We sell farm machinery through dealers to spraying contractors. They want a folding electric quadcopter that sprays crops with 50 litres a flight and travels in a van.

1. We expect to sell 1,000 a year at a middle price. Dealers will stock the wearing parts.
2. It carries 50 kg of liquid. Dry and without its battery it weighs no more than 35 kg.
3. Folded, it fits within 1.2 m long, 0.8 m wide and 0.95 m high. One person opens and folds it without tools, and it refuses to start unless every arm is locked.
4. It takes our own battery: 66.6 V nominal, 30 Ah, 13.5 kg, lowered in from above. The pack hangs by an upright groove, 48 mm wide and closed at the top, in each end. Its connector faces down onto a sealed 400 A blade socket, with a sprung latch on each side that needs a hook.
5. It hovers with a full tank for at least 5 minutes on 80 per cent of the pack's charge.
6. For a few seconds it can lift 1.5 times its full weight.
7. It sprays at least 12 litres a minute over a 4 m swath. The pilot can change droplet size in flight.
8. The tank lifts out for washing without tools. Each filling mouth passes a 75 mm hose. The pilot can see the weight of liquid left.
9. It flies planned rows, holds its height over the crop, and watches for obstacles ahead and behind.
10. It survives a landing that puts twice its full weight on the feet.
11. It withstands farm chemicals, dust and washing down with a hose.
12. A damaged blade can be changed in the field with a hand key.

---

## What 96 kg asks of four rotors

The dry aircraft is budgeted at 32.7 kg. With 13.5 kg of battery and 50 kg of liquid it takes off at 96.2 kg, so each rotor lifts 96.2 x 9.81 / 4 = 236 N in hover and 354 N at 1.5 times the weight.

Rotor diameter decides the hover time. At 1,219 mm each motor draws an estimated 53 A, and with the spray gear the aircraft draws 229 A. That gives 24 Ah x 60 / 229 = 6.3 minutes. Power for a given lift rises as diameter falls, so 900 mm rotors would draw about 72 A each, 304 A in all, and last 4.7 minutes. That misses the target.

The motors drive the rotors directly. They turn 60 rpm per volt, about 4,000 rpm unloaded, and give 14 N m continuously and 23 N m at peak. Their 29 mm stators reach down into the motor bases, so the hubs stand no higher than over 22 mm ones. Hover needs about 11 N m. Torque rises in step with lift, so the short pull needs 11 x 1.5 = 17 N m. Two 6003 bearings in each motor base carry the shaft.

## Folding 762 mm arms beside a tank

Each arm reaches 762 mm from pivot to rotor, and its lamp adds 75 mm. Folding the arms downward fails, because the pivots stand only 604 and 469 mm above the ground. Detachable arms would need a 53 A connector at each joint, and a hose joint at the rear ones. The arms therefore fold sideways along the body.

Two pairs need two levels. The rails fall 12.5 degrees toward the rear, and both trusses are pitched 6.5 degrees nose down. The folded pairs then lie parallel, with their axes 626 x sin 19 = 204 mm apart. A motor with its hub stands 133 mm above its tube's axis, so it passes under the upper tube. Opened, the front arms droop and the rear arms rise, which brings the motors within about 25 mm of one height.

The tube is 50 mm carbon with a 2 mm wall. At the socket's mouth, 652 mm from the rotor, hover bends it with 154 N m. Over a section modulus of 3,480 mm3 that is 44 MPa, and 66 MPa in the short pull. Screw holes 9 mm inside the mouth cut the modulus to about 3,010 mm3, so the tube may see 52 and 78 MPa there. The holes' edges see three times that or more, depending on the layup, which the tube's maker must confirm it bears for life.

## A hinge with an open middle

One long pin would block the wires, so each fold has two short 15 mm pins in lined bushes. About 39 mm stays free between their tips for two power leads, a signal cable and, at the rear, a 12 mm hose and the spray head's cable. The bushes' middles are 55.6 mm apart, so hover loads each with 180 / 0.0556 = 3.2 kN, or 27 MPa on its 15 by 8 mm bearing area. The lock's preload brings the worse one to about 3.8 kN, or 32 MPa.

A screwed collar would leave the arm's tightness to the user's hand. A toggle handle sets it once, through a turnbuckle. The link pushes with 1 kN on an 80 mm lever. Less the 3.6 N m with which the handle's feet push back, 77 N m holds the socket on its stop pillar, against 23 N m of peak motor torque and, on the front arms, 354 x sin 5 x 0.762 = 24 N m from the short pull, as the fold pins lean 5 degrees across the arm from the rotor's axis. The handle shuts 8 degrees past centre. A Hall switch reads its magnet there, and the flight controller must be set not to arm without all four signals.

## Trusses that carry bending across the body

Left and right arms bend the truss against each other. Between the rails the moment is 236 N x 657 mm = 155 N m. Two plates 80 mm apart take it as 1.9 kN each. A straight chord, 5 mm wide at its root and 14 mm deep, carries this at about 29 MPa, or 44 MPa in the short pull.

The plates, corner posts, arm sockets and handles are A380 die castings. At 2,000 or 4,000 of each a year, the ribs and bosses come free with the die. They need draft, and the bores that matter are machined. The rails are sawn 6061 box, 70 by 40 by 2 mm.

## Blades that can be replaced cheaply

The fleet needs 8,000 blades a year plus spares. Laid-up carbon would be lighter, but each blade would take hand work. Moulded PA6-GF30 suits the price. A solid 14.5 mm root would cool slowly and leave voids, so narrow slots core it from below and leave unbroken ribs along the pull.

At 3,300 rpm the root carries 5.6 kN. Its 10 mm shoulder bolt sees 5,600 / (2 x 78.5) = 36 MPa in double shear. From 115 mm radius the blade rises 2 degrees, so that its pull offsets most of the lift's bending. Removing one bolt with a 5 mm key frees a blade.

## Liquid: tank, pumps and discs

The tank is rotationally moulded HDPE with a 3.2 mm wall. The process forms the hollow body and its recesses in one piece, and suits 1,000 a year. The tank sits between the rails on three load cells, and two mouths of 90 by 168 mm let it be filled from either side. To lift it out, the user pulls two detent pins, parts two valved hose couplings and unplugs one cable.

Pressure nozzles tie droplet size to flow. Spinning discs set it by speed, so two 84 mm discs hang under the rear rotors, about 1.6 m apart, and the downwash spreads the spray. Two 30 W pumps feed them. At 6 litres a minute and 1 bar each does 0.0001 m3/s x 100,000 Pa = 10 W of useful work. Our own wetted mouldings are polypropylene, HDPE or acetal. The liquid also passes PVC hoses, the aluminium faces of the pumps' and discs' motors, a bought PBT elbow and the anodised aluminium jacket of each disc's motor. The seals specified for the lines are FKM.

## Power, signals and washing down

The pack slides down two tongues on the rails, hangs on rubber seats and plugs into a plumb socket. Two 18 by 4 mm copper bars carry 229 A at 3.2 A/mm2 to the power board. Each motor has its own pair of AWG8 leads; those to the front run inside the rails. The three boards sit in cases with foam gaskets and rubber cable seals, and the power board is varnished too.

The positioning, flight and radio modules are bought, as are the three radars, camera, the rotor motors' stators and magnet rings, controllers, pump motors and load cells. The signal trunk to the nose clips under the left rail.

## Landing gear

Each skid is one bent 28 by 1.5 mm aluminium tube, tied to the other by two cross tubes. At twice full weight a rear foot carries about 550 N, 140 mm from the bend behind it. Taken by that bend alone, this is 77 N m over 785 mm3, or 98 MPa.

## Building and servicing it

Posts go into the rails, then plates, webs and pillars close the trusses. The landing gear follows. Each arm is built on the bench, all but its hub and blades, and pinned between its cheeks; its lock handle follows. Electronics come next, then the tank with its pumps already fitted. Hubs and blades go on last. The hoods are held by snap catches, and their release by hand must be tried.

## Check against the brief

One change called for below, to the interlock, is still missing from the model that follows. It holds up the release, as do the motors' temperature test and the blades' fatigue test.

- Dry mass: met as drawn, 32.7 kg with 2.3 kg in hand; the bought parts' masses must be confirmed and the first aircraft weighed.
- 50 litres: to be tested. The outline leaves little spare volume, so the first tank must be filled and measured.
- Folded size: met, about 1.07 by 0.70 by 0.83 m against 1.2 by 0.8 by 0.95, by one person without tools; a handle opens at 25 N.
- Arm interlock: missed in one case. It works beside an open arm, but the switch also reads the handle as it swings past on a half-folded arm, which the pilot must notice. Each arm needs a second switch that closes only with its socket on the stop pillar, wired in series with the first so that the flight controller's four inputs still serve; that costs four more switches and their leads. The switch's place on the truss, its magnet on the socket and the run of its lead are still to be worked out.
- Battery fit: the 46 mm tongues suit the 48 mm groove; the socket and hooks are to be tested with a pack.
- Hover time: met by calculation, 6.3 minutes against 5.
- Lift of 1.5 times: torque met by calculation, 17 of 23 N m; speed not shown. About 3,300 rpm takes 3,300 / 60 = 55 V before losses, while the motors draw some 390 A. The buyer must say what voltage the pack holds at that current.
- Flow, swath and droplet range: to be tested.
- Tank removal and 75 mm hose: met; the mouth is just over 89 mm at its narrowest.
- Weight display, row flying, height holding and obstacle sensing: equipment fitted, to be tested.
- Hard landing: the skid's rear bend sees 98 MPa, against a yield of 240 MPa for 6061-T6. The front legs and the sockets are still to be worked out; the whole gear is to be tested.
- Chemicals, dust and washing: to be tested.
- Blade change: met, one bolt.
- Price: not costed; the costing and a list of wearing parts for dealers are still to be done.

With a full tank the supply gives each motor 53 x 66.6 = 3.5 kW. The load falls as it sprays, but a motor that burns out brings the aircraft down. A 22 mm stator, rated at 3.1 kW and 11 N m, would have no continuous reserve. In proportion, the 29 mm one bears 3.1 x 29 / 22 = 4.1 kW and 11 x 29 / 22 = 14.5 N m. It is specified at 4 kW and 14 N m, over a tenth above hover since the 53 A are an estimate. The larger stators and magnet rings add about 0.3 kg a motor. Their maker must confirm the rating and the mass, and motor temperature must be measured. Blade fatigue life is unproven, and a broken blade can hit someone: samples must be run to failure on a guarded rig, and a replacement life set from that. Stowed blades pass within an estimated 2 mm of each other; warp and play must be added up, and the stowed angles changed if blades can touch. The tank's middle lies about 70 mm ahead of the rotors' centre and the pack 210 mm behind it, so the rear rotors take a growing share of the lift as the tank empties. Cable slack at the folds must be settled on the first aircraft.

design.py (build123d, millimetres) builds the pieces and their assembly, and ends with product, the parts list, where each made piece names the folder of its shop programs. Its other words: bodies: what moves as one, the first standing still; joins: how the copies of a body hold; joints: a tree, each at 0 in the pose drawn; flexible: thin and springy; stops: copies that meet at the end of a range; loops: pins that close a linkage; order: each copy with the way it comes from, and how far; show: about six seconds of the product at work; bends: pressed aside as the other moves; carries: the load of its use; yearly: how many are made in a year; spec: the ratings, loads, sizes and flows of such a product; drives: what moves each axis; tools: tool points with their payload; balances: it walks, flies, swims or balances; harnesses: wires and cables with their ends, holds and runs, cut to length. Part 1 of 5:

FILE: design.py
"""Folding 50 litre spraying quadcopter. The nose points to +y; the arms count front right, front left, rear right, rear left."""
import math
from functools import cache

from build123d import *


# Frame
NOSE_AT = (0, 316, 604)  # middle of the front truss
TRUSS_SPACING = 626  # along the rails
RAIL_SLOPE, TRUSS_PITCH = 12.5, 6.5
RAIL_X, RAIL_W, RAIL_H, RAIL_WALL = 170, 40, 70, 2
RAIL_SETBACK = 50  # from a truss to the rail's end
PLATE_GAP, PLATE_T, PLATE_RIB, PLATE_SPOKE, PLATE_FLOOR, PLATE_SEAT, PLATE_SEAT_D = 66, 14, 3.4, 5, 2.5, 6, 13
PLATE_BACK, PLATE_FRONT = -12, 60
CHORD_Y, CHORD_FORK = PLATE_BACK + 3, (122, -16)  # a straight chord carries the arms' bending from cheek to cheek
PLATE_IN, PLATE_OUT = PLATE_GAP / 2, PLATE_GAP / 2 + PLATE_T

# Arms
PIVOT_X, PIVOT_OFFSET, PIVOT_D, PIVOT_BOSS = 232, 9, 15, 19
SWEEP = (38, 38, 40, 40)  # from the cross axis
FOLD = [sweep + 89 for sweep in SWEEP]
REACH = 762  # pivot to rotor
MOTOR_ROLL = 5  # stands each motor in its arm's upright plane
TUBE_D, TUBE_WALL, TUBE_FROM, TUBE_PAST = 50, 2, 35, 53

# Rotors, heights above the tube's axis
ROTOR_D, BLADE_BOLT_R, BLADE_ROOT_T, BLADE_Z = 1219, 42, 14.5, 114.25
BLADE_ROOT_W, BLADE_BUSH, BLADE_SHOULDER = 35, (12, 10.05, 12), 25
BLADE_SPRING, BLADE_SPRING_H = (20, 10.2, 0.5), 0.75  # two DIN 2093 C 20 disc springs in series on each blade bolt, and the fitted height of one
ROTOR_ANGLE = (88, 88, 90, 90)
BLADE_FOLD = (-147, 136.5)
SPIN = (-1, 1, 1, -1)  # seen from above; neighbours oppose
BLADE_ROWS = [  # radius, leading edge, trailing edge, pitch angle, thickness
    (60, 17, -17, 0, 13.5), (74, 19, -17.5, 5, 14.5), (92, 28, -20, 12, 11.3), (115, 39, -27, 17, 7), (145, 43, -30, 18, 6),
    (175, 42.5, -31.2, 17.2, 5.9), (205, 40.3, -32, 16, 5.8), (235, 37.5, -32.6, 14.9, 5.7), (265, 34.7, -33, 13.9, 5.5), (300, 31.5, -33.3, 12.9, 5.3),
    (340, 28.1, -33.4, 11.9, 5), (380, 24.8, -33.3, 10.9, 4.7), (420, 21.6, -33, 10, 4.4), (460, 18.4, -32.6, 9.1, 4.1), (500, 15.3, -31.8, 8.3, 3.8),
    (550, 12, -29, 7.5, 3.2), (585, 11, -22, 7, 2.6), (ROTOR_D / 2, 11, -11, 6.5, 2)]
SHANK_R, AEROFOIL_R = 74, 235  # between these radii the shank's full section blends into the aerofoil
BLADE_CONE, CONE_R = 2, 115  # from this radius the blade rises, so that its pull balances its lift
AEROFOIL = [(1, 0), (0.8, 0.42), (0.55, 0.82), (0.3, 1), (0.12, 0.82), (0.03, 0.42)]  # share of the chord, share of the thickness
SHANK = [(1, 0), (0.86, 0.87), (0.6, 1), (0.3, 1), (0.12, 0.96), (0.03, 0.66)]
BLADE_SLOT, BLADE_SKIN, EYE_SLOT_R = 2, 4, 11.75
ROOT_SLOTS = [*(((x, s * y), (17.5, s * y)) for x, y in ((2, EYE_SLOT_R), (8, 6)) for s in (1, -1)), ((11.5, 0), (17.5, 0))]
SHANK_SKIN = 3.5
SHANK_SLOTS = [
    ((22.3, -10.8), (70, -14)), ((22.3, -3.4), (74, -6.5)), ((22.3, 4), (77, 1)), ((22.3, 11.4), (78, 8.6)),
    ((33, 15.5), (79, 16.3)), ((44, 21.2), (79, 24)), ((55.5, 27.5), (77, 31.5))]

# Landing gear
SKID_D, SKID_WALL, SKID_BEND = 28, 1.5, 65
FRONT_LEG_AT, FRONT_LEG_SPLAY, FRONT_LEG_RAKE, FRONT_LEG_L, FRONT_LEG_SEAT = (174, 22), 13, 37, 445, 20
REAR_LEG_AT, REAR_LEG_L, REAR_LEG_SEAT = (170, -17), 100, 6
FOOT_D, FOOT_L = 46, 48
SKID_RUN = [(255, 485, FOOT_D / 2), (249, 352, FOOT_D / 2), (232, 205, 146), (212, -96, 146), (229, -243, FOOT_D / 2), (226, -437, FOOT_D / 2)]

# Tank; a facet is three points on the right half
TANK_WALL, TANK_ROUND, TANK_EDGE, TANK_COVE = 3.2, 12, 5, 3
TANK_TOP = [
    [(196, 0, 600), (196, 100, 600), (194, 0, 718)],  # side
    [(0, 296, 640), (67, 296, 640), (0, 294, 766)],  # nose
    [(67, 296, 640), (196, 211, 640), (66, 294, 766)],  # cheek
    [(0, -150, 600), (110, -150, 600), (0, -148, 685)],  # back
    [(110, -150, 600), (180, -137, 600), (110, -148, 685)],
    [(172, -140, 600), (197, -104, 600), (171, -139, 660)],
    [(0, 258, 798), (70, 258, 798), (0, 60, 798)],  # spine
    [(0, 60, 798), (70, 60, 798), (0, -81, 754)],
    [(0, -81, 754), (70, -81, 754), (0, -150, 684)],
    [(0, 258, 798), (70, 258, 798), (0, 296, 765)],  # brow
    [(68, 258, 798), (67, 295, 766), (185, 217, 705)],
    [(72, 200, 798), (72, 0, 798), (194, 0, 718)],  # shoulder
    [(74, -81, 752), (100, -149, 685), (186, -125, 662)],
    [(0, 0, 590), (100, 0, 590), (0, -100, 590)],  # ledge over the rails
    [(0, 48, 590), (100, 48, 590), (0, 215, 627)]]
BELLY_AT, BELLY_SLOPE = (0, 120, 294), 23
BELLY = Pos(BELLY_AT) * Rot(180 - BELLY_SLOPE, 0, 0)  # y runs rearward along the underside, z away from it
RAMP = BELLY * Pos(0, 222, 0) * Rot(-27, 0, 0)  # recess for the adapter
SUMP = Pos(0, 208, 285) * Rot(200, 0, 0)  # face that takes the level gauge
TANK_BOTTOM = [
    [(141, 0, 600), (141, 100, 600), (128, 0, 300)],  # side
    [(0, 286, 600), (60, 286, 600), (0, 276, 476)],  # front
    [(0, 276, 476), (60, 276, 476), (0, 245, 298)],
    [(65, 286, 600), (141, 247, 600), (55, 256, 298)],
    [(0, -147, 600), (100, -147, 600), (0, -144, 400)],  # back
    [(112, -147, 600), (141, -120, 600), (104, -144, 400)],
    [(0, 0, 656), (100, 0, 656), (0, 100, 656)]]
TANK_GRIP = [[(0, -126, 700), (20, -126, 700), (0, -129, 620)], [(28, -126, 700), (52, -152, 700), (26, -129, 620)], [(0, -129, 625), (20, -129, 625), (0, -151, 604)]]
TANK_GROOVE = [[(0, 258, 792), (20, 258, 792), (0, 60, 792)], [(24, 0, 792), (24, 100, 792), (40, 0, 798)]]
TANK_GROOVE_BACK = [[(0, 60, 792), (20, 60, 792), (0, -81, 748)], [(24, 60, 792), (24, -81, 748), (40, 60, 798)]]
NECK_AT, NECK_LEAN, NECK = (128, 57, 803), 10, (118, 196, 38)  # width, length, corner
FILL = (90, 168, 24)
LID = (132, 212, 44)

# Covers
COVER_WALL = 2.2
NOSE_SEAM, TAIL_SEAM = 658, 464
NOSE_ROOF = [(560, 63, 694, 656), (432, 66, 733, 681), (304, 69, 758, 685), (190, 71, 769, 678)]  # y, half width and height of the crown, height of the eave
NOSE_SIDES = [
    [(199, 0, 658), (199, 100, 658), (200, 0, 620)], [(199, 0, 661), (199, 100, 661), (189, 0, 686)],
    [(0, 549, 658), (60, 549, 658), (0, 538, 701)], [(61, 549, 658), (191, 481, 658), (63, 537, 701)], [(191, 481, 658), (199, 455, 658), (181, 476, 684)]]
NOSE_BACK = [[(0, 301, 620), (60, 301, 620), (0, 305, 758)], [(68, 301, 620), (200, 214, 620), (69, 305, 758)]]
NOSE_SCOOP = [[(140, 300, 703), (140, 400, 699), (195, 300, 680)], [(138, 200, 706), (138, 340, 703), (124, 340, 725)], [(138, 345, 703), (196, 405, 678), (124, 352, 725)]]
HUMP_AT, HUMP_D, HUMP_TOP = (159, 323), 33, 735
NOSE_PLAQUE, TAIL_PANEL = [(43, 295), (28, 332, 5)], [(112, -338), (150, -338), (150, -440), (120, -440)]
NOSE_CHIN = [
    [(199, 400, 658), (199, 455, 658), (190, 400, 563)], [(191, 481, 658), (199, 455, 658), (168, 460, 566)],
    [(61, 548, 658), (191, 481, 658), (168, 460, 566)], [(0, 549, 658), (60, 549, 658), (0, 497, 550)]]
TAIL_ROOF = [(-190, 58, 624, 590), (-317, 62, 599, 561), (-410, 66, 559, 517), (-500, 70, 510, 462)]
TAIL_SIDES = [
    [(199, 0, 526), (199, 100, 526), (200.5, 0, 464)], [(199, -206, 562), (199, -400, 504), (186, -400, 530)],
    [(0, -197, 526), (100, -197, 526), (0, -206, 566)], [(0, -206, 566), (100, -206, 566), (0, -242, 586)],
    [(0, -450, 539), (60, -450, 539), (0, -482, 489)], [(0, -482, 489), (60, -482, 489), (0, -483, 464)],
    [(68, -482, 489), (189, -425, 487), (184, -408, 524)], [(68, -482, 489), (189, -425, 487), (68, -483, 464)], [(189, -425, 487), (200, -402, 487), (189, -426, 464)]]
TAIL_CHIN = [
    [(200.5, -300, 464), (200.5, -400, 464), (193, -300, 400)], [(189, -426, 464), (200.5, -402, 464), (180, -384, 402)],
    [(68, -483, 464), (189, -426, 464), (180, -384, 402)], [(0, -483, 464), (60, -483, 464), (0, -438, 374)]]
BAY = [(-154, -150), (-154, -316, 36), (-66, -316), (-44, -338), (44, -338), (66, -316), (154, -316, 36), (154, -150)]  # notch for the battery
NOSE_RIM = [(150, 622), (274, 634), (284, NOSE_SEAM), (620, NOSE_SEAM), (620, 400), (150, 400)]  # y, z: what lies below the hood
TAIL_RIM = [(-150, 544), (-258, 519), (-384, 529), (-398, TAIL_SEAM), (-560, TAIL_SEAM), (-560, 400), (-150, 400)]  # each cover parts into hood and chin at its crease
BUS_WAY = [(-72, 500), (72, 500), (68, 574), (-68, 574)]
CATCH_X, CATCH_BARB, NOSE_CATCH_Y, TAIL_CATCH_Y, NOSE_NUBS, TAIL_NUBS = 132, 0.8, 14, 42, (0.2, 26.2), (29.8, 55.8)
NOSE_TAB, TAIL_TAB = (196.5, 430, NOSE_SEAM, 1.3), (191.4, -414, TAIL_SEAM, 4)  # place at the seam, and lead-in
NOSE_CHIN_MOUTH, NOSE_CHIN_SCREWS = [(84, -40), (88, 80), (-500, 80), (-500, -40)], [(x * s, y) for x, y in ((160, 105), (88, 152)) for s in (1, -1)]
NOSE_TRAY, NOSE_TRAY_Z = [(118, 40, 6), (128, 85, 6), (184, 85, 6), (182, 120, 8), (163, 145, 8), (55, 183, 8)], -62
TRAY_SCREWS = [(x * s, y) for x, y in ((45, 53), (104, 54)) for s in (1, -1)]
TAIL_FLOOR, TAIL_KEEL, TAIL_TRAY_Z, TAIL_TRAY_TO = -82, -110, -130, 110
TAIL_CHIN_MOUTH = [(31, -120), (33, -PLATE_OUT), (98, -PLATE_OUT), (104, 80), (-600, 80), (-600, -120)]
TAIL_TRAY_SCREWS = [(x, y) for x in (58, -58) for y in (38, 92)]
COLLAR_SKIRT, COLLAR_T, LID_RIM, LID_TOP, LID_PIN_Y, KNUCKLE = 10, 3, 4, 17, 111, 4.3
LATCH_Z, LATCH_W, VENT_AT, LID_OPEN, LATCH_OPEN = 12, 28, (0, -83), 122, 38
LID_PRESSED = -0.18  # the barb's ramp draws the lid this far into its gasket; the joints press the lid first
LATCH = [(-3.6, -3, 2), (1.6, -7, 1), (1.6, -22), (-0.5, -22), (-1.2, -21.55), (-1.9, -21.55), (-4.4, -23.2), (-4, -24.6, 0.6), (4.4, -24.6, 2), (4.4, -17, 1), (16, -15, 1), (16, -12.6, 1), (4.4, -14, 1), (4.4, 2, 3), (0.2, 9, 0.9), (-2, 9, 0.9), (-3.6, 2, 3)]
LATCH_GROOVE = (2.8, LID_PIN_Y - 1.8, 0.6)  # width, place, depth
LID_RIBS = [*((x, -97.8) for x in (-2 * KNUCKLE, 0, 2 * KNUCKLE)), *((s * (LATCH_W / 2 + 2.3), 97.8) for s in (1, -1))]
LID_HINGE_BORE = (Pos(16, -LID_PIN_Y, LID_RIM) * Rot(0, 90, 0), 3, 32)
LATCH_BORE = (Pos(19, LID_PIN_Y, LATCH_Z) * Rot(0, 90, 0), 3, 38)

# Truss plates and posts; places on a cheek are measured from the pivot, along and across the arm
CHEEK = [(-2, -22, 12), (36, -19, 12), (52, -2, 12), (52, 30, 8), (89, 52, 9), (91, 74, 9), (55, 78, 10)]
PLATE_HEEL, PLATE_TOE = [(116, PLATE_BACK, 10), (130, -25, 8), (204, -25, 20)], [(194, 67, 20), (140, PLATE_FRONT, 20)]
STOP_AT = (45, 45)  # the lock presses the socket against this pillar
LOCK_AT, CATCH_AT, SENSOR_AT, SENSOR_TURN = (80, 64), (94, 63.5), (51.5, 62.5), 24
PILLAR_D, PILLAR_AT = 14, (168, 55)
PILLAR_TAPPED, PILLAR_DRILLED = 16, 20
SPIGOT, SPIGOT_SEAT = (8.97, 2), (9, 2.75)  # diameter and length: the pillars dowel the upper plate to the lower
POST_SCREWS, POST_W, POST_L, POST_WALL = [(RAIL_X, -14), (RAIL_X, 6)], 35.3, 100, 3.2
POST_SLEEVE, SLEEVE_SEAT, POST_SEAT_TO = (8.99, 6.4, 5), (8.97, 2.5), (190, -4)  # 9 h7 centring sleeves round the screws dowel the posts to the plates
POST_GAP = 0.18  # each side, for the scatter of the extruded rail; epoxy fills it
RAIL_SCREWS = (64, 90)  # from the truss along the rail
RAIL_NUT_D, RAIL_NUT_SINK = 6, 0.5
WEB_L, WEB_T, WEB_Y, WEB_FLANGE, WEB_SCREWS = 200, 3, -11, 22, [(58, 4), (-58, 4)]
WEB_EYE, WEB_EYE_D = (0, 10), 16
WEB_WINDOWS = [[(34, -21, 4), (80, -21, 3), (34, 16, 3)], [(90, 21, 4), (44, 21, 3), (90, -16, 3)]]
DECK_SCREWS = [(x, y) for x in (104, -104) for y in (-6.5, 54)]
ANTENNA_AT, ANTENNA_SCREWS, ANTENNA_LOCK = (158, -4), [(0, 10), (0, -10)], Pos(0, 17.92, 20.5) * Rot(-90, 0, 0)

# Arm socket, lock and stowage clip
EAR_W, SOCKET_PARTING, SOCKET_END, SOCKET_BOLTS, SOCKET_LUG = 63.6, 68, 110, [(70, -27), (97, -27)], 8
FOLD_PIN_L, FOLD_PIN_HEAD, FOLD_PIN_GROOVE, FOLD_PIN_FITS = 32.5, (20, 2), (12, -30.6, -29.2), (PIVOT_D + 0.03, PIVOT_D - 0.04)
BUSH_SEAT, PULLER = PIVOT_D + 2, (8, 12, 17)  # the thread that draws a fold pin: size, depth, drill's depth
SOCKET_PEGS, PEG_SEAT = (88, 101), 29.5  # screws through the tube's wall set the motor's roll: the first place on a right arm, the second on a left
SAW_D, SOCKET_SLIT = 50, (64, -39.5)
LOCK_SHUT, LOCK_REACH, LOCK_TAIL, LOCK_H, LOCK_TAIL_H = -10, 113, 12, 65.3, 57  # shut, the handle lies 8 degrees past the line of its pivot and the catch pin
LOCK_LUG = [(SOCKET_PARTING, 30), (SOCKET_PARTING, 41), (87, 54, 6), (88.5, 69.5, 5.5), (99.5, 69.5, 6), (108, 30)]
DOWEL_SEAT, LOCK_PIN_SEAT = 5.97, 7.97
LEVER = [(0, -7), (112, -7), (115, -10.6), (122.4, -9.3), (123, 6), (131, 11, 6), (146, 14), (146, 17), (130, 14, 8), (121, 9.6, 6), (7, 12, 6), (0, 7)]
LEVER_PLAN = [(-20, LOCK_TAIL_H / 2), (32, LOCK_TAIL_H / 2, 20), (70, 10, 20), (146, 9, 3)]  # along the handle, half width
LEVER_ROOM = [(-22, 23.7), (8, 23.7), (13, 25.5), (31, 25.5, 17), (69, 7, 23), (102, 6.6), (106, 4.5), (124.5, 4.5)]
CLIP_FROM_PIVOT, CLIP_W, CLIP_SEAT = 222, 38, (57.1, 27.3)
CLIP_PROFILE = [(0, -97), (3.3, -97), (4.2, -79, 8), (72.5, -34.6, 1.5), (72.5, -26, 1), (71, 31, 1.5), (52, 32.3, 10), (18, 22, 10), (8, -30, 2), (0, -37)]
CLIP_CELLS = [[(3.4, -76), (21, -64.5), (21, -52), (4, -52)], [(4, -49.6), (21, -49.6), (21, -32), (10.6, -32), (4, -38)], [(23.4, -63), (40, -52), (40, -32), (23.4, -32)],
              [(42.4, -50.4), (67, -34), (67, -30), (42.4, -30)], [(11.4, -29.6), (40, -29.6), (40, -25.5), (30, -15), (26.6, -4), (16.2, -4)], [(16.8, -1.6), (26.4, -1.6), (30, 15), (44.5, 27.6), (21.6, 20)]]
CLIP_SCREWS, CLIP_FOOT, CLIP_PAD_X = (24, 22), 3.1, 66

# Leg sockets and tees
LEG_FLANGE_T, LEG_CLAMP_X, LEG_CLAMP_Y, LEG_CLAMP_Z, LEG_SLIT, SLIT_Y = 5, 6.8, 23, (7, 20), 20, 36
FRONT_SOCKET = (FRONT_LEG_RAKE, FRONT_LEG_SEAT, 78, [(35, 33, 6), (35, -20, 6), (13, -43, 4)])
REAR_SOCKET = (0, REAR_LEG_SEAT, 66, [(13, 20, 8), (34, 3, 6), (34, -50, 6)])
FRONT_LEG_BOLTS, REAR_LEG_BOLTS = [(x, y) for x in (27, -27) for y in (24, -14)], [(x, y) for x in (26, -26) for y in (-3, -42)]
TEE_SHARE, TEE_L, TEE_EAR, TEE_BOSS, CROSS_TUBE_GAP = 0.715, 84, 5.2, 8, 17
TEE_SCREWS = [(-20.5, 0), (72, 20.5), (72, -20.5)]
FOOT_Y = (410, -297)

# Motor, heights above the tube's axis
MOUNT_FROM, MOUNT_TO, MOUNT_TOP, MOUNT_FOOT, MOUNT_SLOT = -43, 25, 38, -49.5, -20
MOUNT_PEG, MOUNT_SLOTS, MOUNT_SLOT_W, MOUNT_SAW_Y = -10, (-24, 4), 4, 43
MOUNT_CLAMPS, MOTOR_SCREWS, STALK_SCREWS = [(-33, -35), (4, -35)], [(x, y) for x in (16, -16) for y in (34, -34)], [(x, y) for x in (20, -20) for y in (11.5, -11.5)]
MOTOR_D, STATOR_D, STATOR_Z, STATOR_H, STATOR_SEAT, SLOTS, POLES = 120, 111, 50, 29, 44, 36, 42
SHAFT_D, BEARING_D, BEARING_W, BEARING_Z = 17, 35, 10, (46, 70)
BASE_RIM, BASE_TOP, RING_Z, BELL_Z, BELL_TOP, BELL_SPIGOT, BELL_VENTS = 48, 82, 50, 85, 95, 116.5, 12
STATOR_SPIGOT, BEARING_SEAT = STATOR_SEAT - 0.04, BEARING_D - 0.02
RING_PINS = [(Rot(0, 0, a) * Pos(MOTOR_D / 2, 0, BELL_Z - 2.3) * Rot(0, 90, 0), 2, 5) for a in (60, 180, 300)]
SHAFT_FLANGE, SHAFT_END, HUB_PILOT, HUB_SINK = (25.96, BELL_TOP + 3), BEARING_Z[0] + 0.2, (26, 3.3), 5.2
HUB_SCREWS, HUB_DECK, HUB_TOP, HUB_W, STRAP_T = [(x, y) for x in (18, -18) for y in (9, -9)], 106, 124, 32, 5
PHASE_AT, PHASE_DECK, PHASE_TERMINALS = (-49, 34), 31, [(-100, y) for y in (-12, 0, 12)]
PHASE_COVER, PHASE_COVER_SCREWS = (-107.5, -62, 44, 56), [(-93, 26.5), (-93, -26.5)]  # from, to, width, top
ESC_FROM, ESC_TO, ESC_W, ESC_TOP, ESC_BOOT = -200, -108, 52, 58, -122
ESC_SCREWS, ESC_LUG = [(x, y) for x in (-163, -115) for y in (31, -31)], (20, 30)
LAMP_FROM, LAMP_FACE, HOSE_X, LEAD_X = 26, 55.5, 43, 29.5
LAMP_NOTCH = [(-9.4, LAMP_FROM - 1), (9.4, LAMP_FROM - 1), (9, HOSE_X + 9, 8.9), (-9, HOSE_X + 9, 8.9)]

# Atomiser, below the tube's axis
STALK_EYE, JACKET_TOP, JACKET_END, JACKET_BORE, DISC_Z, DISC_D = -76, -178, -244, 42, -261, 84
JACKET_SCREWS = [(x, y) for x in (10.5, -10.5) for y in (22.5, -22.5)]
CAP_SCREWS = [*JACKET_SCREWS, (40, 10), (40, -10)]  # the last two draw the cap's tongue shut round the passage
CAP_H, CAP_GASKET, CAP_GAP, FEED_HOLE = 8, 2, 1.55, 20
DISC_SHAFT, DISC_FLATS, DISC_STUD, DISC_T, DISC_HUB = 8, 6, (5, 7), 2, (13, 7)  # the nut clamps the hub's floor on the shaft's shoulder

# Pumps and meter
PUMP_DROP, DRAIN_LEAN, PORT_END, PORT_THREAD, UNION_FACE = 47, 47, 35, 40, 36.6
NECK_SHORT, NECK_SHOULDER = 6, 27  # the port to the tank is shorter than the others
NUT_FROM, STUB_THREAD, STUB_MOUTH, STUB_END, STUB_FLOOR = 28, 30, 50, 57, 58.2  # a nut backs right off its port before it meets pump or tank
PORT_PITCH, PORT_SHOULDER, PORT_RELIEF, STRAINER_SEAT = 1.5, 25, (37.7, 3), (29, 0.6)
VOLUTE_FACE, OUTLET_Z, OUTLET_R, OUTLET_TURN, VOLUTE_EAR_R = 78, 68.5, 37, 60, 30.5
IMPELLER_EYE, PUMP_END, PUMP_FEET = 62, 139, [(x, y) for x in (104, -104) for y in (34, -34)]
METER_ALONG, METER_SCREWS, METER_PORT = 176, [(x, y) for x in (32, -32) for y in (34, -34)], (15, 45, 14)
INSERT_D, INSERT_FLANGE, FITTING_L = 11, 2, 17
ADAPTER_ALONG, ADAPTER_EARS, OUTLET_HOLE = 61, [(56, -10), (-56, -10)], 36
COUPLING_AT, COUPLING_SCREWS, COUPLING_IN, COUPLING_OUT, COUPLING_TURN = (132, 258, 18), [(-26, -16), (-44, -16)], 52, 24, 72
TANK_INSERTS = [
    (BELLY, PUMP_FEET), (BELLY * Pos(0, METER_ALONG, 0), METER_SCREWS),
    (BELLY, [(s * (COUPLING_AT[0] + x), COUPLING_AT[1] + y) for s in (1, -1) for x, y in COUPLING_SCREWS]), (RAMP * Pos(0, ADAPTER_ALONG, 0), ADAPTER_EARS)]
TANK_HOLES = [(BELLY, OUTLET_HOLE, [(0, 0)]), (SUMP, 16, [(-40, 0)]), *((frame, INSERT_D, points) for frame, points in TANK_INSERTS)]

# Sensors and electronics; a board is width, length, thickness, height in its case, holes
CELL_FRONT, CELL_REAR, CELL_H, CELL_SCREWS = (0, 268, 640), (168, -85, 594), 31, [(12, -10), (-12, -10)]
SEAT_PLATE, SEAT_SLOT, SEAT_PIN = (40, 58, 4), (31, 22.6, 16), Pos(19.3, 8.5, -9.3) * Rot(0, 90, 0)
WEDGE_Y, WEDGE_EARS, CELL_ANGLE_T, CELL_ANGLE_SCREWS = -87, [(0, 33), (0, -33)], 4, [(16, -19), (-16, -19)]
CELL_ANGLE, CELL_ANGLE_R = (32, -28, 24), 5  # half width, lower edge, reach past the cell
GUIDE_Y, GUIDE_SCREWS, BAR_Y, BAR_H, BAR_LEG, BAR_T, BAR_SCREW = -210, [(0, 14), (0, -14)], -155, 24, 24, 2, 8
GUIDE, GUIDE_DEPTH, GUIDE_SEAT, GUIDE_PAD = [(23, -36, 6), (23, 44, 10)], 18, (17, 66), (26, 15, 3)  # the seat is a half width and a height
ADAPTER_BOARD = (90, 30, 1.6, 5.6, [(40, 9), (-40, 9)])
DOCK_BOARD = (184, 74, 1.6, 8, [(x, y) for x in (86, -86) for y in (29, -29)])
POWER_BOARD = (132, 104, 2, 6, [(x, y) for x in (30, -30) for y in (40, -40)])
ADAPTER_CASE, DOCK_CASE, POWER_CASE = (98, 58, 17.5, -10), (226, 100, 18.6, 7), (177, 140, 28, -7)  # width, length, height, offset from the board; each shuts its plugs in
GASKET_T, GASKET_GAP, SEAL_T, ADAPTER_LID_T = 4, 2.4, 5, 2
GASKET_SINK = (GASKET_T - GASKET_GAP) / 2  # wall and lid each press this far into the foam
POWER_LID_SCREWS = [(x, y) for x in (80, -80) for y in (54.5, -68.5)]
POWER_LID_RIBS, POWER_LID_RIB_L, POWER_LID_RIB_ROOT = [(57, 7.5), (-71, 12)], 148, 1  # place and depth: they keep the long sides down on the gasket
ADAPTER_RIBS, ADAPTER_RIB_H = (-33, -29), 7.5  # they back the wall that is notched for the seal
DOCK_Y, DOCK_COVER_T, DOCK_COVER_SCREWS = 30, 3, [(x, y) for x in (105, -105) for y in (-24, 44)]
MODULE_X, MODULE, FLIGHT_MODULE, MODULE_LEDGE = 62, (76, 78, 26), (46, 78, 24), 21
SMA_Z, SMA_SIDE, SMA_FRONT, WHIP_FOOT = 11, (12, 26), (-12, 12), 1.5
TERMINALS = [*((s * 13, y) for y in (42, 28) for s in (1, -1)), *((s * 44, y) for s in (1, -1) for y in (42, 23, 4, -15))]  # plus and minus: the battery twice, then each controller
TERMINAL_H, LUG_T, BUS_T, BUS_W, BUS_Z, BUS_Y, BUS_END = 10, 1, 4, 18, 9, 25.8, 9
TERMINAL_PIN, TERMINAL_PINS = 1.6, [(x, y) for x in (0, 4, -4) for y in (0, 4, -4)]
PEG_INSET, PLUG_AXIS, LUG_AXIS = {"Micro-Fit": 4.86, "Mini-Fit": 6.6}, {"PH": 2.8, "PHD": 2.8, "Micro-Fit": 4.2, "Mini-Fit": 5.9}, 3  # from a board's edge; above its face; above a terminal
SOCKET_ON_TRUSS, BATTERY_SOCKET_SCREWS = Pos(0, 14, 77) * Rot(-TRUSS_PITCH, 0, 0), [(x, y) for x in (38, -38) for y in (9, -9)]  # plumb, like the guides
SOCKET_BLOCK, STAND_WALL = (52, 22), 2.6
KEEPER = [(54.5, -1), (59.4, -1), (59, 28), (56.5, 28), (51.5, 19.5), (51.4, 18), (54.5, 18)]  # a hook each side, under which the pack's own sprung latch snaps
RADAR, RADAR_SCREWS, REAR_RADAR_Z = (104, 24, 86), (26, -26), -165
FRONT_RADAR_AT, HEIGHT_RADAR_AT, CAMERA_AT, CAMERA_SCREWS = (0, 157), (0, 84), (0, 124), (14, -14)
TAIL_TRAY_BORES = [(Pos(x, TAIL_TRAY_TO, -119) * Rot(-90, 0, 0), 3.4, 3) for x in RADAR_SCREWS]
CABLE_CLIPS = range(-190, 186, 125)  # under the rails
TIE_MOUNT_H, POST_FACE, KNUCKLE_TIE_Z, SENSOR_TIE_AT = 4.2, 14, 11, (192, 51)


# Sockets on the boards: use, edge, place along it, nets from pin 1 on
VOLTS, MOTOR_AMPS, PHASE_AMPS, MOTOR_WIRE_D = 66.6, 53, 57, 6.2  # in hover with a full tank
CABLE_AMPS = {"atomiser": 7.5, "trunk": 1.3, "tank": 1, "right pump": 0.5, "left pump": 0.5}
CAN, MOTOR_CAN = ["CANH", "CANL"], ["MOTOR_CANH", "MOTOR_CANL"]  # 125 and 250 kbit/s, which bear stubs of 6 m
THROTTLES = ["PWM_FR", "PWM_FL", "PWM_RR", "PWM_RL"]
SENSOR_BUS, TANK_BUS = ["+12V_SENSOR", "GND", *CAN], ["VBAT_TANK", "GND", "+12V_SENSOR", "LEVEL", *CAN]
TRUNK_BUS = ["+12V", "GND", "+12V_SENSOR", "LEVEL", *CAN, "LOCK_RR", "LOCK_RL", *MOTOR_CAN, *THROTTLES]
VIDEO = ["TX_P", "TX_N", "RX_P", "RX_N"]
POWER_SOCKETS = {"J21": ("trunk", "-Y", -15.5, TRUNK_BUS), "J22": ("tank", "-Y", 16.5, TANK_BUS), "J23": ("rear radar", "-Y", 1.5, SENSOR_BUS)} | {
    f"J{11 + 5 * j + i}": (use, edge, y, nets) for j, (side, edge) in enumerate((("R", "+X"), ("L", "-X"))) for i, (use, y, nets) in enumerate((
        ("load cell", 13.5, SENSOR_BUS), ("front controller", 32.5, [f"PWM_F{side}", "GND", *MOTOR_CAN]), ("rear controller", -5.5, [f"PWM_R{side}", "GND", *MOTOR_CAN]),
        ("atomiser", -30, [f"VBAT_SPRAY_{side}", "GND", *CAN]), ("arm lock", -44, ["+12V_SENSOR", "GND", f"LOCK_R{side}"])))}
DOCK_SOCKETS = {f"J{i + 1}": (use, "+Y", x, nets) for i, (use, x, nets) in enumerate((
    ("trunk", -66, TRUNK_BUS), ("right arm lock", 66, ["+12V_SENSOR", "GND", "LOCK_FR"]), ("left arm lock", -46, ["+12V_SENSOR", "GND", "LOCK_FL"]),
    ("load cell", 42, SENSOR_BUS), ("front radar", 22, SENSOR_BUS), ("height radar", -22, SENSOR_BUS), ("camera", 0, ["+12V_SENSOR", "GND", *VIDEO])))}
ADAPTER_SOCKETS = {f"J{i + 1}": (use, edge, x, nets) for i, (use, edge, x, nets) in enumerate((
    ("tank", "-Y", -36, TANK_BUS), ("right pump", "-Y", -22, ["VBAT_PUMP_R", "GND", *CAN]), ("left pump", "-Y", 22, ["VBAT_PUMP_L", "GND", *CAN]),
    ("flow meter", "-Y", 0, SENSOR_BUS), ("level gauge", "-Y", 36, ["+12V_SENSOR", "GND", "LEVEL"])))}
CARDS = {"Power": (POWER_CASE, POWER_BOARD, POWER_SOCKETS), "Dock": (DOCK_CASE, DOCK_BOARD, DOCK_SOCKETS), "Adapter": (ADAPTER_CASE, ADAPTER_BOARD, ADAPTER_SOCKETS)}
SEALS = {  # the rubber strip in a case's wall: copy, half length, sill
    ("Power", "+X"): ("Power side seal-1", 49.5, 5), ("Power", "-X"): ("Power side seal-2", 49.5, 5), ("Power", "-Y"): ("Power foot seal-1", 24, 5),
    ("Power", "+Y"): ("Bar seal-1", 27, 14), ("Dock", "+Y"): ("Dock seal-1", 74, 7), ("Adapter", "-Y"): ("Adapter seal-1", 42.5, 6)}

# Frames of reference
CUT, KEEP = Mode.SUBTRACT, Mode.INTERSECT
HERE, FLIP = Location(), Rot(180, 0, 0)
ALONG_X = Plane.YZ.location  # sketch in y, z; height along x
ALONG_Y = Plane.XZ.location  # sketch in x, z; height along -y
FRONT = Pos(NOSE_AT) * Rot(-TRUSS_PITCH, 0, 0)
RAILS = Pos(NOSE_AT) * Rot(RAIL_SLOPE, 0, 0) * Pos(0, -TRUSS_SPACING / 2, 0)
REAR = Pos((RAILS * Pos(0, -TRUSS_SPACING / 2, 0)).position) * Rot(-TRUSS_PITCH, 0, 180)
CORNER = [FRONT, FRONT * Rot(0, 180, 0), REAR * Rot(0, 180, 0), REAR]  # x outboard, y away from the tank
UPRIGHT = (1, -1, -1, 1)  # which way z points in a corner's frame
SIDE = (1, -1, 1, -1)
ARMS = range(4)
HINGE = [CORNER[k] * Pos(PIVOT_X, 0, 0) * Rot(0, 0, SWEEP[k]) for k in ARMS]  # x along the arm, y toward the lock
MOTOR = [HINGE[k] * Pos(REACH, PIVOT_OFFSET, 0) * Rot(90 - 90 * UPRIGHT[k] + SIDE[k] * MOTOR_ROLL, 0, 0) for k in ARMS]
ROTOR = [MOTOR[k] * Rot(0, 0, ROTOR_ANGLE[k]) for k in ARMS]
BLADE = [r * Rot(0, 0, a) * Pos(BLADE_BOLT_R, 0, BLADE_Z) for r in ROTOR for a in (0, 180)]
NECKS = [Pos(s * NECK_AT[0], *NECK_AT[1:]) * Rot(0, s * NECK_LEAN, 0) for s in (1, -1)]
FRONT_LEG = [FRONT * Pos(s * FRONT_LEG_AT[0], FRONT_LEG_AT[1], -PLATE_OUT) * Rot(0, 0, -s * FRONT_LEG_SPLAY) * Rot(180 + FRONT_LEG_RAKE, 0, 0) for s in (1, -1)]
REAR_LEG = [REAR * Pos(-s * REAR_LEG_AT[0], REAR_LEG_AT[1], -PLATE_OUT) * FLIP for s in (1, -1)]
RAIL = [RAILS * Pos(s * RAIL_X, 0, 0) for s in (1, -1)]
POST = [c * Pos(RAIL_X, 0, 0) for c in CORNER]
CLIP = [c * Pos(RAIL_X + RAIL_W / 2, -CLIP_FROM_PIVOT, 0) for c in CORNER]
HANDLE = [HINGE[k] * Pos(*LOCK_AT, -0.15 * UPRIGHT[k]) * Rot(0, 0, LOCK_SHUT) for k in ARMS]
SPRAY = MOTOR[2:]
CELLS = [Pos(CELL_FRONT) * Rot(0, 0, 180), *(Pos(s * CELL_REAR[0], *CELL_REAR[1:]) for s in (1, -1))]  # tops of the buttons
SEATS = [cell * Rot(0, 0, a) for cell, a in zip(CELLS, (90, 0, 180))]  # the front slot runs fore and aft, the rear ones across
MANIFOLD = BELLY * Pos(0, 0, PUMP_DROP)
PORTS = [Rot(0, 90, 0), Rot(0, -90, 180), FLIP * Pos(0, 0, -NECK_SHORT), Rot(-DRAIN_LEAN, 0, 0)]  # right pump, left pump, tank, drain
MANIFOLD_INLET = (FLIP * Pos(0, 0, 20.3), 24, 17)
PUMP = [MANIFOLD * p for p in PORTS[:2]]
VOLUTE = [p * Rot(0, 0, s * OUTLET_TURN) for p, s in zip(PUMP, (1, -1))]
METER = BELLY * Pos(0, METER_ALONG, INSERT_FLANGE)
COUPLINGS = [BELLY * Pos(s * COUPLING_AT[0], *COUPLING_AT[1:]) * Rot(0, 90 - 90 * s, 0) for s in (1, -1)]
ADAPTER = RAMP * Pos(0, ADAPTER_ALONG, ADAPTER_CASE[2] + GASKET_GAP + ADAPTER_LID_T + INSERT_FLANGE) * Rot(0, 180, 0)
DOCK = FRONT * Pos(0, DOCK_Y, PLATE_OUT)
POWER = REAR * Plane((0, PLATE_FRONT, 0), (-1, 0, 0), (0, 1, 0)).location  # x to the right, y up, z rearward
BATTERY = REAR * SOCKET_ON_TRUSS


# Features


def spot(frame, *p):
    return (frame * Pos(*p)).position


def way(frame, *v):
    return (spot(frame, *v) - frame.position).normalized()


def tan(degrees):
    return math.tan(math.radians(degrees))


def polar(r, degrees, about=(0, 0)):
    return about[0] + r * math.cos(math.radians(degrees)), about[1] + r * math.sin(math.radians(degrees))


def four(x, y, about=(0, 0)):
    return [(about[0] + i * x, about[1] + j * y) for i in (1, -1) for j in (1, -1)]


def both(points):
    """The points, and back along their mirror image in x."""
    return [*points, *((-p[0], *p[1:]) for p in reversed(points))]


def outline(points):
    """A polygon; a third number rounds that corner."""
    with BuildSketch() as sketch:
        Polygon(*[tuple(p[:2]) for p in points], align=None)
        for x, y, r in (p for p in points if len(p) > 2 and p[2]):
            fillet(sketch.vertices().sort_by_distance((x, y, 0))[0], r)
    return sketch.sketch


def rect(w, h, r=0, at=(0, 0)):
    return outline([(at[0] + i * w / 2, at[1] + j * h / 2, r) for i, j in ((-1, -1), (1, -1), (1, 1), (-1, 1))])


def discs(d, points=((0, 0),)):
    with BuildSketch() as sketch:
        with Locations(*points):
            Circle(d / 2)
    return sketch.sketch


def slot(a, b, w):
    with BuildSketch() as sketch:
        SlotCenterPoint(((a[0] + b[0]) / 2, (a[1] + b[1]) / 2), b, w)
    return sketch.sketch


def pad(sketches, z0, z1, draft=0, mode=Mode.ADD, at=HERE):
    """Extrudes from z0 to z1; the walls lean in by draft on the way."""
    solids, up = [], Vector(0, 0, z1 - z0)
    for sketch in sketches if isinstance(sketches, list) else [sketches]:
        for face in sketch.faces():
            solid = Solid.extrude(Pos(0, 0, z0) * face, up)
            if draft:
                solid = solid.draft([f for f in solid.faces() if abs(f.normal_at().Z) < 0.5], Plane((0, 0, z0), z_dir=up), draft)
            solids.append(at * solid)
    add(solids, mode=mode)


def holes(d, points, z0, z1, at=HERE):
    pad(discs(d, points), z0, z1, mode=CUT, at=at)


def drilled(bores):
    """Each bore is (frame, diameter, depth) and runs down its frame's z."""
    add([frame * Solid.make_cylinder(d / 2, depth + 0.5, Plane.XY.offset(-depth)) for frame, d, depth in bores], mode=CUT)


def over(frames, points, z=0, turn=HERE):
    """A pattern of places on each frame."""
    return [f * Pos(x, y, z) * turn for f in (frames if isinstance(frames, list) else [frames]) for x, y in points]


def turned(profile, mode=Mode.ADD, at=HERE):
    """Revolves points (radius, z) about z."""
    add(at * revolve(Plane.XZ * outline(profile), Axis.Z, mode=Mode.PRIVATE), mode=mode)


def ring(outside, inside, z0, z1, mode=Mode.ADD, at=HERE):
    turned([(inside / 2, z0), (outside / 2, z0), (outside / 2, z1), (inside / 2, z1)], mode, at)


def trim(facets, inside, inset=0, sides=(1, -1)):
    """Cuts away what lies beyond each facet, on both sides of the aircraft."""
    for facet in facets:
        for side in sides:
            a, b, c = (Vector(side * x, y, z) for x, y, z in facet)
            out = (b - a).cross(c - a).normalized()
            if out.dot(a - Vector(side * inside[0], *inside[1:])) < 0:
                out = -out
            if side == sides[0] or abs(out.X) > 1e-6:
                split(bisect_by=Plane(a - out * inset, z_dir=out), keep=Keep.BOTTOM)


def facet_of(frame, z=0):
    return [tuple(spot(frame, x, y, z)) for x, y in ((0, 0), (50, 0), (0, 50))]


def faceted(facets, inside, inset=0, radius=0, sides=(1, -1), size=(600, 900, 700)):
    """A convex body within its facets, every edge rounded."""
    with BuildPart() as body:
        with Locations(inside):
            Box(*size)
        trim(facets, inside, inset + radius, sides)
        if radius:
            add(Solid(body.solid().offset_3d([], radius, kind=Kind.ARC).shell()).fix(), mode=Mode.REPLACE)
    return body.part


def gate_land(x, z, side):
    """A small flat on a round rim, where the gate is trimmed."""
    split(bisect_by=Plane((x, 0, z), z_dir=(1, 0, side * tan(1))), keep=Keep.BOTTOM)


def mirrored(piece, plane):
    with BuildPart() as other:
        add(piece)
        mirror(about=plane, mode=Mode.REPLACE)
    return other.part


# Frame


def on_cheek(sweep, u, v, *radius):
    return (*tuple(spot(Pos(PIVOT_X, 0, 0) * Rot(0, 0, sweep), u, v, 0))[:2], *radius)


def plate_holes(front):
    """The holes of a truss plate, by what goes into them."""
    sweep, truss = (SWEEP[0], FRONT) if front else (SWEEP[2], REAR)
    legs = over(FRONT_LEG[0] * Rot(-FRONT_LEG_RAKE, 0, 0), FRONT_LEG_BOLTS) if front else over(REAR_LEG[1], REAR_LEG_BOLTS)
    pillars = [PILLAR_AT, on_cheek(sweep, *STOP_AT)]
    right = {
        "pivot": [(PIVOT_X, 0)], "lock": [on_cheek(sweep, *LOCK_AT)], "sensor": [on_cheek(sweep, *SENSOR_AT)],
        "frame": [*POST_SCREWS, *pillars], "web": WEB_SCREWS[:1],
        "leg": [tuple((truss.inverse() * leg).position)[:2] for leg in legs], "deck": sorted({p for p in DECK_SCREWS + TRAY_SCREWS if p[0] > 0}),
        "antenna": [(ANTENNA_AT[0] + x, ANTENNA_AT[1] + y) for x, y in ANTENNA_SCREWS if front]}
    return {name: both(points) for name, points in right.items()}


def power_case_bores():
    return [(Pos(x, PLATE_FRONT, y - PLATE_IN) * Rot(-90, 0, 0), 4, 11.5) for x, y in POWER_BOARD[4] if y > 0]

@cache
def plate_casting(front):
    """An open lattice in the middle, and a ribbed cheek at each end; z = 0 is the inner face."""
    sweep = SWEEP[0] if front else SWEEP[2]
    at = {name: [p for p in points if p[0] > 0] for name, points in plate_holes(front).items()}
    edge = outline(both([*PLATE_HEEL, *(on_cheek(sweep, *p) for p in CHEEK), *PLATE_TOE]))
    bar, pivot = CATCH_X + PLATE_RIB / 2, at["pivot"][0]
    ribs = [((0, -10), (45, 54)), ((45, 54), (92, -10)), ((104, -5), (104, 54)), ((CHORD_FORK[0], CHORD_Y), CHORD_FORK), ((bar, -23), (bar, 58)), (on_cheek(sweep, 57, 35), on_cheek(sweep, 60, 74))]
    ribs += [((bar, y), (bar - 4, y)) for y in (NOSE_NUBS if front else TAIL_NUBS)]  # a hood's leg stands between these
    at_pillars = [(174.7, 49.8), on_cheek(sweep, 39, 38.7)]
    spokes = [(bar - 1, CHORD_Y), *at_pillars, on_cheek(sweep, 50, 2), (235, -17)]
    seats = [slot(screw, end, PLATE_SEAT_D) for screw, end in zip(at["frame"][2:], at_pillars)]  # each screw's seat runs into its spoke
    seats += [offset(outline([POST_SCREWS[0], POST_SEAT_TO, POST_SCREWS[1]]), PLATE_SEAT_D / 2, mode=Mode.PRIVATE)]
    with BuildPart() as half:
        pad(rect(200, 200, 0, (bar + 100, 40)), 0, PLATE_FLOOR)
        pad([slot(a, b, PLATE_RIB) for a, b in ribs] + [slot(pivot, end, PLATE_SPOKE) for end in spokes], 0, PLATE_T, 1.5)
        pad(slot((0, CHORD_Y), (bar + 1, CHORD_Y), PLATE_SPOKE), 0, PLATE_T, 1.5)
        for name, d in (("lock", 16), ("leg", 10), ("antenna", 7.5)):
            if at[name]:
                pad(discs(d, at[name]), 0, PLATE_T, 1.5)
        pad(outline([on_cheek(sweep, *p) for p in ((LOCK_AT[0] - 4, 76), (LOCK_AT[0] - 4, LOCK_AT[1] - 6), (106, LOCK_AT[1] - 6), (106, 76))]), 0, PLATE_T, 1.5)
        pad([*seats, discs(8, at["sensor"]), slot(at["web"][0], (at["web"][0][0], -6), 10)], 0, PLATE_SEAT, 1.5)
        pad([slot((x, y), (x, y + math.copysign(5, y)), 9) for x, y in at["deck"]], 0, PLATE_T, 1.5)
        if not front:
            pad(rect(9, 9.5, 1, (POWER_BOARD[4][0][0], PLATE_FRONT - 5.5)), 0, PLATE_T, 1.5)
        pad(offset(edge, -1, mode=Mode.PRIVATE), -1, PLATE_T + 1, mode=KEEP)
        pad(discs(26, at["pivot"]), 0, PIVOT_BOSS, 1.5)
    with BuildPart() as plate:
        pad(edge, 0, PLATE_T, 1.5)
        pad(offset(edge, -PLATE_RIB + 0.3, mode=Mode.PRIVATE), PLATE_T, 0, 1.5, CUT)
        add([half.part, half.part.mirror(Plane.YZ)])
        pad(discs(PIVOT_D - 0.8, both(at["pivot"])), PIVOT_BOSS, 0, 1.5, CUT)
        pad(discs(7, both(at["lock"])), PLATE_T, 0, 1.5, CUT)
    return plate.part


def dowel_seats(d, depth, places):
    """Reamed seats, each up its place's z, that end in the drill's point."""
    for place in places:
        turned([(0, 0), (d / 2, 0), (d / 2, depth), (0, depth + 0.3 * d)], CUT, place)


def truss_plate(front):
    at = plate_holes(front)
    with BuildPart() as plate:
        add(plate_casting(front))
        for name, d in (("pivot", PIVOT_D), ("lock", LOCK_PIN_SEAT), ("sensor", 3.4), ("frame", 6.6), ("web", 4.5), ("leg", 5), ("deck", 4), ("antenna", 3)):
            if at[name]:
                holes(d, at[name], 0, PIVOT_BOSS)
        dowel_seats(*SPIGOT_SEAT, over(HERE, at["frame"]))
        if not front:
            drilled(power_case_bores())
    return plate.part


def make_front_truss_plate():
    return truss_plate(True)


def make_rear_truss_plate():
    return truss_plate(False)


def down_rail(hand=1):
    """In a corner's frame: -y runs along the rail."""
    return Rot(hand * (RAIL_SLOPE + TRUSS_PITCH), 0, 0)


def on_rail(along, up, *radius):
    return (*tuple(spot(down_rail(), 0, -along, up))[1:], *radius)


def post_outline(length=POST_L):
    half = RAIL_H / 2 - RAIL_WALL - POST_GAP
    return outline([(POST_FACE, -PLATE_IN, 5), (POST_FACE, PLATE_IN, 5), (-24, PLATE_IN, 6), on_rail(46, half, 10), on_rail(length, half, 5), on_rail(length, -half, 5), on_rail(49, -half, 5), (-30, -PLATE_IN, 6.5)])


def post_bores(hand=1):
    half = RAIL_H / 2 - RAIL_WALL - POST_GAP
    faces = [(HERE, y, PLATE_IN, 14) for _, y in POST_SCREWS] + [(down_rail(hand), -s, half, 10) for s in RAIL_SCREWS]
    return [(frame * Pos(0, y, 0) * turn * Pos(0, 0, z), 6, depth) for frame, y, z, depth in faces for turn in (HERE, FLIP)]


def post_pocket():
    """Open inboard and toward the rail, for the front motors' wires"""
    floor = POST_W / 2 - POST_WALL
    with BuildPart() as pocket:
        pad(offset(post_outline(POST_L + 20), -POST_WALL, mode=Mode.PRIVATE), -POST_W / 2, floor, 1, at=ALONG_X)
        for frame, _, depth in post_bores():
            pad(outline([(*tuple(spot(frame, 0, y, z))[1:], 2) for y, z in ((-5.5, 2), (5.5, 2), (5.5, 1 - depth), (-5.5, 1 - depth))]), -5.5, floor, -1, CUT, ALONG_X)
        pad([slot(*(tuple(spot(frame, 0, 0, z))[1:] for z in (-4.4, 5.2 - depth)), 4.8) for frame, _, depth in post_bores()], POST_W / 2, 5.5, 2, at=ALONG_X)
    return pocket.part


@cache
def make_right_post():
    with BuildPart() as post:
        pad(post_outline(), -POST_W / 2, POST_W / 2, at=ALONG_X)
        add(post_pocket(), mode=CUT)
        drilled(post_bores())
        dowel_seats(*SLEEVE_SEAT, [frame * FLIP for frame, _, _ in post_bores()[:4]])
    return post.part


def make_left_post():
    return mirrored(make_right_post(), Plane.XY)


def rail_bores(k):
    """Clearance holes for the posts' screws, and seats of the rivet nuts for what hangs on the rail."""
    bores = []
    for name, d in (("Rail screw", 6.6), ("Rail nut", RAIL_NUT_D)):
        for screw in (RAIL[k].inverse() * place for place in AT[name]):
            p, out = screw.position, way(screw, 0, 0, 1)
            if abs(p.X) < RAIL_W:
                face = RAIL_W / 2 if abs(out.X) > 0.5 else RAIL_H / 2
                bores.append((screw * Pos(0, 0, face - p.dot(out)), d, RAIL_WALL + 0.5))
    return bores


def rail(k):
    half = TRUSS_SPACING / 2 - RAIL_SETBACK
    with BuildPart() as tube:
        pad(rect(RAIL_W, RAIL_H, RAIL_WALL), -half, half, at=ALONG_Y)
        pad(rect(RAIL_W - 2 * RAIL_WALL, RAIL_H - 2 * RAIL_WALL), -half, half, mode=CUT, at=ALONG_Y)
        drilled(rail_bores(k))
        add([frame * Solid.make_cone(d / 2, d / 2 + RAIL_NUT_SINK, RAIL_NUT_SINK, Plane.XY.offset(-RAIL_NUT_SINK)) for frame, d, _ in rail_bores(k) if d == RAIL_NUT_D], mode=CUT)
    return tube.part


def make_right_rail():
    return rail(0)


def make_left_rail():
    return rail(1)


def web_openings():
    return [*(outline([(s * x, z, r) for x, z, r in window]) for window in WEB_WINDOWS for s in (1, -1)), discs(WEB_EYE_D, [WEB_EYE]), discs(5.4, CELL_ANGLE_SCREWS)]


def make_truss_web():
    t, back, tip = WEB_T, WEB_Y, WEB_Y + WEB_FLANGE
    with BuildPart() as web:
        half = [(back, PLATE_IN, 2 * t), (tip, PLATE_IN, 0), (tip, PLATE_IN - t, 0), (back + t, PLATE_IN - t, t)]
        pad(outline(half + [(y, -z, r) for y, z, r in reversed(half)]), -WEB_L / 2, WEB_L / 2, at=ALONG_X)
        pad(web_openings(), 0, 20, mode=CUT, at=ALONG_Y)
        holes(5.4, WEB_SCREWS, -PLATE_IN, PLATE_IN)
    return web.part


def make_pillar():
    r, spigot, top = PILLAR_D / 2, SPIGOT[0] / 2, PLATE_IN + SPIGOT[1]
    half = [(0, top), (spigot - 0.3, top), (spigot, top - 0.3), (spigot, PLATE_IN), (r - 0.3, PLATE_IN), (r, PLATE_IN - 0.3)]
    with BuildPart() as pillar:
        turned(half + [(x, -z) for x, z in reversed(half)])
        for end in (HERE, FLIP):
            turned([(0, top), (3, top), (3, top - PILLAR_TAPPED), (2.5, top - PILLAR_TAPPED), (2.5, top - PILLAR_DRILLED + 1), (0, top - PILLAR_DRILLED)], CUT, end)
    return pillar.part


@cache
def make_right_clip():
    """A ribbed jaw for the folded tube; it stands square to the rail, and its seat lies along the tube."""
    shear = Matrix([[1, 0, 0, 0], [0, 1, -tan(RAIL_SLOPE + TRUSS_PITCH), 0], [0, 0, 1, 0], [0, 0, 0, 1]])
    with BuildPart() as square:
        for side in (1, -1):
            pad(outline([(x or -2, *rest) for x, *rest in CLIP_PROFILE]), 0, side * CLIP_W / 2, 0.5, at=ALONG_Y)
            pad(rect(6.6, 58, 0, (0, -67.5)), 0, side * 31, 0.5, at=ALONG_Y)
            pad(slot((CLIP_SEAT[0], 0), (100, 0), 2 * CLIP_SEAT[1]), 0, side * CLIP_W, -0.5, CUT, ALONG_Y)
            pad([outline([(*p, 0.8) for p in cell]) for cell in CLIP_CELLS], side * CLIP_W / 2, side * 1.3, 0.5, CUT, ALONG_Y)
        split(bisect_by=Plane.YZ, keep=Keep.TOP)
    with BuildPart() as clip:
        add(square.solid().transform_geometry(shear))
        drilled([(place, 4.5, 4) for place in clip_screws(1)])
    return clip.part


def clip_screws(hand):
    along = CLIP_FROM_PIVOT * math.cos(math.radians(RAIL_SLOPE + TRUSS_PITCH))
    return over(Pos(0, CLIP_FROM_PIVOT, 0) * down_rail(hand) * ALONG_X, four(*CLIP_SCREWS, (-along, 0)), CLIP_FOOT)


def make_left_clip():
    return mirrored(make_right_clip(), Plane.XY)


def wedge_deck():
    """The level face that carries a rear load cell, in the wedge's frame."""
    return (RAIL[0] * Pos(CELL_REAR[0] - RAIL_X, WEDGE_Y, RAIL_H / 2)).inverse() * CELLS[1] * Pos(0, 0, -CELL_H)


def wedge_room():
    with BuildPart() as room:
        pad(rect(35, 45, 2), 0, 30, 1)
        split(bisect_by=Plane(wedge_deck()).offset(-3), keep=Keep.BOTTOM)
    return room.part


def make_cell_wedge():
    with BuildPart() as wedge:
        pad(rect(40, 50, 4), 0, 30, 1)
        split(bisect_by=Plane(wedge_deck()), keep=Keep.BOTTOM)
        pad(slot(*WEDGE_EARS, 13), 0, 3, 1)
        add(wedge_room(), mode=CUT)
        holes(4.5, WEDGE_EARS, 0, 3)
        holes(5.2, [tuple(spot(wedge_deck(), x, y, -1.5))[:2] for x, y in CELL_SCREWS], 0, 30)
    return wedge.part


def cell_angle_corner():
    """Where the front cell's level deck meets the web, in the truss's frame."""
    deck = FRONT.inverse() * Pos(CELL_FRONT) * Pos(0, 0, -CELL_H)
    return deck, deck.position.Z + (WEB_Y - deck.position.Y) * tan(TRUSS_PITCH)


def make_cell_angle():
    (deck, top), t = cell_angle_corner(), CELL_ANGLE_T
    half, foot, reach = CELL_ANGLE
    inner, tip = top - t / tan(45 - TRUSS_PITCH / 2), [tuple(spot(deck, 0, -reach, z))[1:] for z in (0, -t)]
    with BuildPart() as angle:
        pad(outline([(WEB_Y, foot), (WEB_Y, top, CELL_ANGLE_R + t), *tip, (WEB_Y - t, inner, CELL_ANGLE_R), (WEB_Y - t, foot)]), -half, half, at=ALONG_X)
        holes(4.5, CELL_SCREWS, 1, -t - 1, deck * Rot(0, 0, 180))
        holes(4.5, CELL_ANGLE_SCREWS, 0, 20, ALONG_Y)
    return angle.part


def make_battery_guide():
    """A tongue for the groove in each end of the 13.5 kg pack, which hangs on its level top, over the pack's centre of mass; z points into the bay."""
    tongue = outline(both([*GUIDE, (*GUIDE_SEAT, 4)]))
    with BuildPart() as guide:
        pad(tongue, 0, GUIDE_DEPTH, 1)
        pad(offset(tongue, -3, mode=Mode.PRIVATE), 0, GUIDE_DEPTH - 2.5, 1, CUT)
        pad([rect(2.2, GUIDE_SEAT[1] - 21, 0, (0, GUIDE_SEAT[1] / 2 + 9.5)), rect(43, 2.2, 0, (0, 30))], GUIDE_DEPTH - 2, 0, 1)
        pad(discs(14.5, GUIDE_SCREWS), GUIDE_DEPTH - 2, 0, 2)
        pad(discs(10, GUIDE_SCREWS), GUIDE_DEPTH, 3, 2, CUT)
        holes(4.5, GUIDE_SCREWS, 0, 4)
    return guide.part


def make_battery_seat():
    with BuildPart() as seat:
        pad(rect(*GUIDE_PAD[:2], 2), 0, GUIDE_PAD[2])
    return seat.part


def make_bay_bar():
    half = RAIL_X - RAIL_W / 2
    with BuildPart() as bar:
        pad(outline(both([(half, 0, 2 * BAR_T), (half, -BAR_LEG), (half - BAR_T, -BAR_LEG), (half - BAR_T, -BAR_T, BAR_T)])), -BAR_H / 2, BAR_H / 2)
        holes(4.5, [(BAR_SCREW - BAR_LEG, 0)], -half, half, ALONG_X)
    return bar.part


# Arm


def ear_pockets(top=34):
    with BuildPart() as pocket:
        pad(rect(28, 31, 3, (47.5, 6.5)), 20, top, -2)
        pad(discs(57.4, [(PIVOT_OFFSET, 0)]), 0, SOCKET_END, mode=CUT, at=ALONG_X)
    return [pocket.part, pocket.part.mirror(Plane.XY)]


@cache
def socket_casting():
    """The pivot is the origin; the dies part across the collar."""
    axis, part, y = Pos(0, PIVOT_OFFSET, 0) * ALONG_X, SOCKET_PARTING, PIVOT_OFFSET
    with BuildPart() as ear:
        pad(outline([(-15, -14.5, 13), (part, -15.5), (part, y + 19), (31, y + 17), (-15, 13, 13)]), 12, 34)
        pad(outline([(-16, 24.1), (31, 23.5), (31, 13), (part, 12.4), (part, 33.2), (-16, 32.3)]), -50, 50, mode=KEEP, at=ALONG_Y)
    with BuildPart() as cheek:
        pad(outline(LOCK_LUG), 3, 12)
        pad(outline([(part, 4), (110, 4.5), (110, 10), (part, 10.5)]), -80, 0, mode=KEEP, at=ALONG_Y)
    stop = STOP_AT[1] - PILLAR_D / 2 + (part - STOP_AT[0]) * tan(1)
    with BuildPart() as socket:
        turned([(0, 31), (28.4, 31), (28.85, 58), (31.3, 59), (31.5, part), (31.3, 77), (28.8, 78), (28.2, SOCKET_END), (0, SOCKET_END)], at=axis * Rot(0, 0, 180))
        add([ear.part, ear.part.mirror(Plane.XY), cheek.part, cheek.part.mirror(Plane.XY)])
        pad(rect(8, 24, 1, (stop - 4, 0)), part, 36, 1, at=ALONG_X)  # flat that meets the stop pillar
        pad([rect(12, 6, 1, (0, s * 27.4)) for s in (1, -1)], part, SOCKET_END - 2, 1, at=axis)
        add(ear_pockets(), mode=CUT)
        for end in (61, 105):
            pad([rect(20, 7, 1.5, (-32, s * 5.5)) for s in (1, -1)], part, end, 1, at=axis)
        turned([(0, 30), (23, 30), (22.8, TUBE_FROM + 0.5), (23.7, TUBE_FROM + 0.5), (24.7, SOCKET_END), (0, SOCKET_END)], CUT, axis)
    return socket.part
